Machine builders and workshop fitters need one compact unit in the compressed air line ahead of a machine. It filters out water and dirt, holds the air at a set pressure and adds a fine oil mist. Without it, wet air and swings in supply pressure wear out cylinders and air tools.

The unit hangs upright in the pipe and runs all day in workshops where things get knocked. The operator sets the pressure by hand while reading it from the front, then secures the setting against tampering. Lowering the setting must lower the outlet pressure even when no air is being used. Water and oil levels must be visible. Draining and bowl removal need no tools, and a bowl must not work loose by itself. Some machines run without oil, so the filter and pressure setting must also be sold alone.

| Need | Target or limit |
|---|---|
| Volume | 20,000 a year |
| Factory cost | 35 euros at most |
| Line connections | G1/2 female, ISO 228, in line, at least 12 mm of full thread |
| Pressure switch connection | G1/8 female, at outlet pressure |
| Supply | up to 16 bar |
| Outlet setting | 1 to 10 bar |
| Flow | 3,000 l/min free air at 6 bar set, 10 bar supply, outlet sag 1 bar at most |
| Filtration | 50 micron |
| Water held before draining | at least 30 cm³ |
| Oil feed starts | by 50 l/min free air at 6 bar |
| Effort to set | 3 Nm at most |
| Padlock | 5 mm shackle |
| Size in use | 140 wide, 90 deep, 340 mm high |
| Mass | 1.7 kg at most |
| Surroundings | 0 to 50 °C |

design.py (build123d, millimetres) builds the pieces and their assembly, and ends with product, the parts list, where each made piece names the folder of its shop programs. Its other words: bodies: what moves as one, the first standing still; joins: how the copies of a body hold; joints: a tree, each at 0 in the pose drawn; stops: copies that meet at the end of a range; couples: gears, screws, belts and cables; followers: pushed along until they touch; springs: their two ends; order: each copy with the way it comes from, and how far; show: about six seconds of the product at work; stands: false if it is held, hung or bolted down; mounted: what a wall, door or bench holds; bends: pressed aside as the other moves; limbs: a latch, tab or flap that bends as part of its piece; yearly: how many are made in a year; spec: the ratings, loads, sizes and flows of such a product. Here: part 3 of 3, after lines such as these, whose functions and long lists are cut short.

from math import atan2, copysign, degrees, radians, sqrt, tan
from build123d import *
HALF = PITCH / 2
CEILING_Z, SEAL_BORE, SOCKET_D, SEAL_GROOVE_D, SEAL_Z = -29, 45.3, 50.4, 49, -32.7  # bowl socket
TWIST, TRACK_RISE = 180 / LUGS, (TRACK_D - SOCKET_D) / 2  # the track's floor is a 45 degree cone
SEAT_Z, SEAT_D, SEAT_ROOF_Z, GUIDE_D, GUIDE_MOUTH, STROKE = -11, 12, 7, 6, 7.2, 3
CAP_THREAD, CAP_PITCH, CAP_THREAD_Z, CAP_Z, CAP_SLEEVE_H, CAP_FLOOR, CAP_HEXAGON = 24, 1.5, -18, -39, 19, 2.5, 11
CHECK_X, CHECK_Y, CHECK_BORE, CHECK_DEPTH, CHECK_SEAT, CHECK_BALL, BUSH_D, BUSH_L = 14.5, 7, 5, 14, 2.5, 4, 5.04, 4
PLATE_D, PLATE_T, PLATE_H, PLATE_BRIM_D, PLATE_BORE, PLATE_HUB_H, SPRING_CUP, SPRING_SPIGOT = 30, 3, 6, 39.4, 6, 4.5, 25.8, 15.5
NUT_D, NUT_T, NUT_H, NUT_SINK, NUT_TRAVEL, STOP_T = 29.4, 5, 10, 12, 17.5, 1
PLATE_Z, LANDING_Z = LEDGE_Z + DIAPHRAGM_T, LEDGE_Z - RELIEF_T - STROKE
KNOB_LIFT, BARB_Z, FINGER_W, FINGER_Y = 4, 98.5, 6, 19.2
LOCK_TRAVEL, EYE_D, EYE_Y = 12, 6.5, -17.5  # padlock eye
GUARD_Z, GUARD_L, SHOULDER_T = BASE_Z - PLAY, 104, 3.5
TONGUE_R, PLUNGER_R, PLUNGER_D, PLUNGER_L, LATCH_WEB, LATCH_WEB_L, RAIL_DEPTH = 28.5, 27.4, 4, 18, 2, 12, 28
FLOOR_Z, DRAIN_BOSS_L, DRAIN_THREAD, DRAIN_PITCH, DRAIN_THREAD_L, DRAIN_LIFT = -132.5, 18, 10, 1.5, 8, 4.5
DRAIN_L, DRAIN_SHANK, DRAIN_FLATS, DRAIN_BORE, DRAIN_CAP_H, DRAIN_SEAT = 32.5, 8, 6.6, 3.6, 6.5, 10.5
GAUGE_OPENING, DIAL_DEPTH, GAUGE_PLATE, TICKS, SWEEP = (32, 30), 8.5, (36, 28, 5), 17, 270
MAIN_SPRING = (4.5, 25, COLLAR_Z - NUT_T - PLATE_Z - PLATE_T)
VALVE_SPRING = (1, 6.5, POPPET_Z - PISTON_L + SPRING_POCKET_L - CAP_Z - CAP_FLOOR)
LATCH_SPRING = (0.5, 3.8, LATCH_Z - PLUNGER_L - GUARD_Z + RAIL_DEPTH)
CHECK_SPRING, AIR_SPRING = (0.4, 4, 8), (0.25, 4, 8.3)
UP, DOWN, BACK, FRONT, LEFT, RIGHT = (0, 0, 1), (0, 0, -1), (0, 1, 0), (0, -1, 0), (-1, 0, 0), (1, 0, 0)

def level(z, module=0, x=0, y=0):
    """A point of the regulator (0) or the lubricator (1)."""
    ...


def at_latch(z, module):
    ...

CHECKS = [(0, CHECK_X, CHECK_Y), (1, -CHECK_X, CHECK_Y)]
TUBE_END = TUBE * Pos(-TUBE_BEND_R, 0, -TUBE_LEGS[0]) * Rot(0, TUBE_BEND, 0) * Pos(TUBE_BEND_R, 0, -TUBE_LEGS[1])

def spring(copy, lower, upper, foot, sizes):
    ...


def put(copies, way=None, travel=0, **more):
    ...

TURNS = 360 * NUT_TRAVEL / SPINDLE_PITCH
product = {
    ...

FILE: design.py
    "springs": [
        spring("Main spring-1", "diaphragm", "nut", level(PLATE_Z + PLATE_T), MAIN_SPRING),
        spring("Valve spring-1", "frame", "poppet", level(CAP_Z + CAP_FLOOR), VALVE_SPRING),
        spring("Latch spring-1", "filter bowl", "filter latch", at_latch(GUARD_Z - RAIL_DEPTH, 0).position, LATCH_SPRING),
        spring("Latch spring-2", "oil bowl", "oil latch", at_latch(GUARD_Z - RAIL_DEPTH, 1).position, LATCH_SPRING),
        spring("Check spring-1", "frame", "return check", level(CEILING_Z + BUSH_L, *CHECKS[0]), CHECK_SPRING),
        spring("Air spring-1", "frame", "air check", level(CEILING_Z + BUSH_L, *CHECKS[1]), AIR_SPRING),
    ],
    "order": [
        put("Regulator body-1"), put("Sensing tube-1", UP, 40), put("Bowl seal-1", DOWN, 20),
        put("Return ball-1", DOWN, 40), put("Check spring-1", DOWN, 40), put("Check bush-1", DOWN, 30),
        {"group": "poppet", "steps": [put("Poppet-1"), put("Poppet face-1", UP, 45), put("Stem seal-1", UP, 20), put("Piston seal-1", DOWN, 10)]},
        put("@poppet", DOWN, 80), put("Valve spring-1", DOWN, 40), put("Vane ring-1", DOWN, 30), put("Valve cap-1", DOWN, 40),
        put("Stud-1", DOWN, 20), put("Filter element-1", DOWN, 45), put("Baffle-1", DOWN, 20),
        {"group": "diaphragm", "steps": [put("Diaphragm ply-1"), put("Diaphragm-1", DOWN, 10), put("Relief seat-1", DOWN, 15), put("Diaphragm plate-1", UP, 10)]},
        put("@diaphragm", UP, 25), put("Support ring-1", UP, 25), put("Main spring-1", UP, 20),
        {"group": "bonnet", "steps": [put("Spindle-1"), put("Spring nut-1", DOWN, 35), put("Stop washer-1", DOWN, 10), put("Stop screw-1", DOWN, 15),
                                      put("Thrust washer-1", UP, 30), put("Bonnet-1", UP, 105)]},
        put("@bonnet", UP, 75),
        {"group": "knob", "steps": [put("Knob-1"), put("Lock slide-1", FRONT, 60)]},
        put("@knob", UP, 75),
        {"group": "gauge", "steps": [put("Gauge-1, Gauge pointer-1"), put("Gauge seal-1", BACK, 10)]},
        put("@gauge", FRONT, 20), put("Gauge screw-1, Gauge screw-2", FRONT, 20), put("Plug ring-1", BACK, 10), put("Rear plug-1", BACK, 20),
        {"group": "dome", "steps": [put("Oil needle-1"), put("Needle seal-1", DOWN, 10), put("Sight dome-1", UP, 45)]},
        {"group": "spout", "steps": [put("Drip spout-1"), put("Spout seal-1", DOWN, 10)]},
        {"group": "flap", "steps": [put("Flap holder-1"), put("Flow flap-1", RIGHT, 10)]},
        {"group": "lubricator", "steps": [
            put("Lubricator body-1"), put("Plug ball-1", BACK, 10), put("@flap", LEFT, 40), put("Bowl seal-2", DOWN, 20),
            put("Air ball-1", DOWN, 40), put("Air spring-1", DOWN, 40), put("Air seat-1", DOWN, 35),
            put("Oil ball-1", DOWN, 40), put("Oil seat-1", DOWN, 35), put("Suction tube-1", DOWN, 20), put("Oil strainer-1", tuple(-Plane(TUBE_END).z_dir), 10),
            put("@spout", UP, 25), put("Dome seal-1", UP, 25), put("@dome", UP, 35),
            put("Top cover-1", UP, 45), put("Cover screw-1, Cover screw-2, Cover screw-3, Cover screw-4", UP, 25),
            put("Fill seal-1", UP, 15), put("Fill plug-1", UP, 20)]},
        put("Joint seal-1", RIGHT, 10), put("@lubricator", RIGHT, 30),
        put("Rear clamp-1", BACK, 15), put("Front clamp-1", FRONT, 15), put("Tie screw-1, Tie screw-2", FRONT, 70),
        {"group": "filter bowl", "steps": [
            put("Drain stem-1"), put("Drain seal-1", DOWN, 40), put("Drain seal-2", DOWN, 40), put("Filter bowl-1", DOWN, 145), put("Drain cap-1", DOWN, 25),
            put("Drain clip-1", LEFT, 15), put("Guard-1", DOWN, 140), put("Latch spring-1", UP, 45), put("Latch-1", UP, 40)]},
        # on both bowls a thumb holds the latch down for the turn
        put("@filter bowl", DOWN, 70, turn={"at": level(0), "axis": UP, "angle": -TWIST}),
        {"group": "oil bowl", "steps": [
            put("Guard-2"), put("Foot cap-1", DOWN, 10), put("Oil bowl-1", UP, 120), put("Latch spring-2", UP, 45), put("Latch-2", UP, 40)]},
        put("@oil bowl", DOWN, 110, turn={"at": level(0, 1), "axis": UP, "angle": -TWIST}),
        put("Gauge window-1", FRONT, 15), put("Gauge cover-1", FRONT, 25), put("Plain cover-1", FRONT, 25),
    ],
    "show": [
        {"move": {"knob": KNOB_LIFT}, "seconds": 0.6},
        {"move": {"spindle": -TURNS / 2, "pointer": SWEEP * 5 / 16, "diaphragm": -STROKE / 2, "flap": 40}, "seconds": 3},
        {"move": {"knob": 0}, "seconds": 0.6},
        {"move": {"lock": LOCK_TRAVEL}, "seconds": 0.8},
        {"move": {"needle": 360, "drain": 360}, "seconds": 1},
    ],
    "spec": {
        "size": [124, 76, 301],
        "grams": 1480,
        "mates": [["Regulator body-1", "G1/2 port", level(0, x=-HALF), LEFT], ["Lubricator body-1", "G1/2 port", level(0, 1, HALF), RIGHT]],
        "work": [{"drive": "spindle", "by": "hand", "out": "nut", "travel": NUT_TRAVEL, "newtons": 1150}],
        "loads": [{"in": "Filter bowl-1", "bar": 20}, {"in": "Regulator body-1", "bar": 20}, {"in": "Oil bowl-1", "bar": 20},
                  {"in": "Lubricator body-1", "bar": 20}, {"in": "Sight dome-1", "bar": 20}, {"joint": "spindle", "newton_metres": 2.5}],
        "flows": [
            {"of": "air", "bar": 20, "in": level(0, x=3 - HALF), "out": level(0, 1, HALF - 3), "open": {"diaphragm": -STROKE, "flap": 60}, "shut": {"diaphragm": 0}, "bore": 9},
            {"of": "water", "bar": 20, "in": level(FLOOR_Z + 15), "out": level(FLOOR_Z - DRAIN_L + 2), "open": {"drain": 360 * DRAIN_LIFT / DRAIN_PITCH}, "shut": {"drain": 0}, "bore": 2},
        ],
    },
}
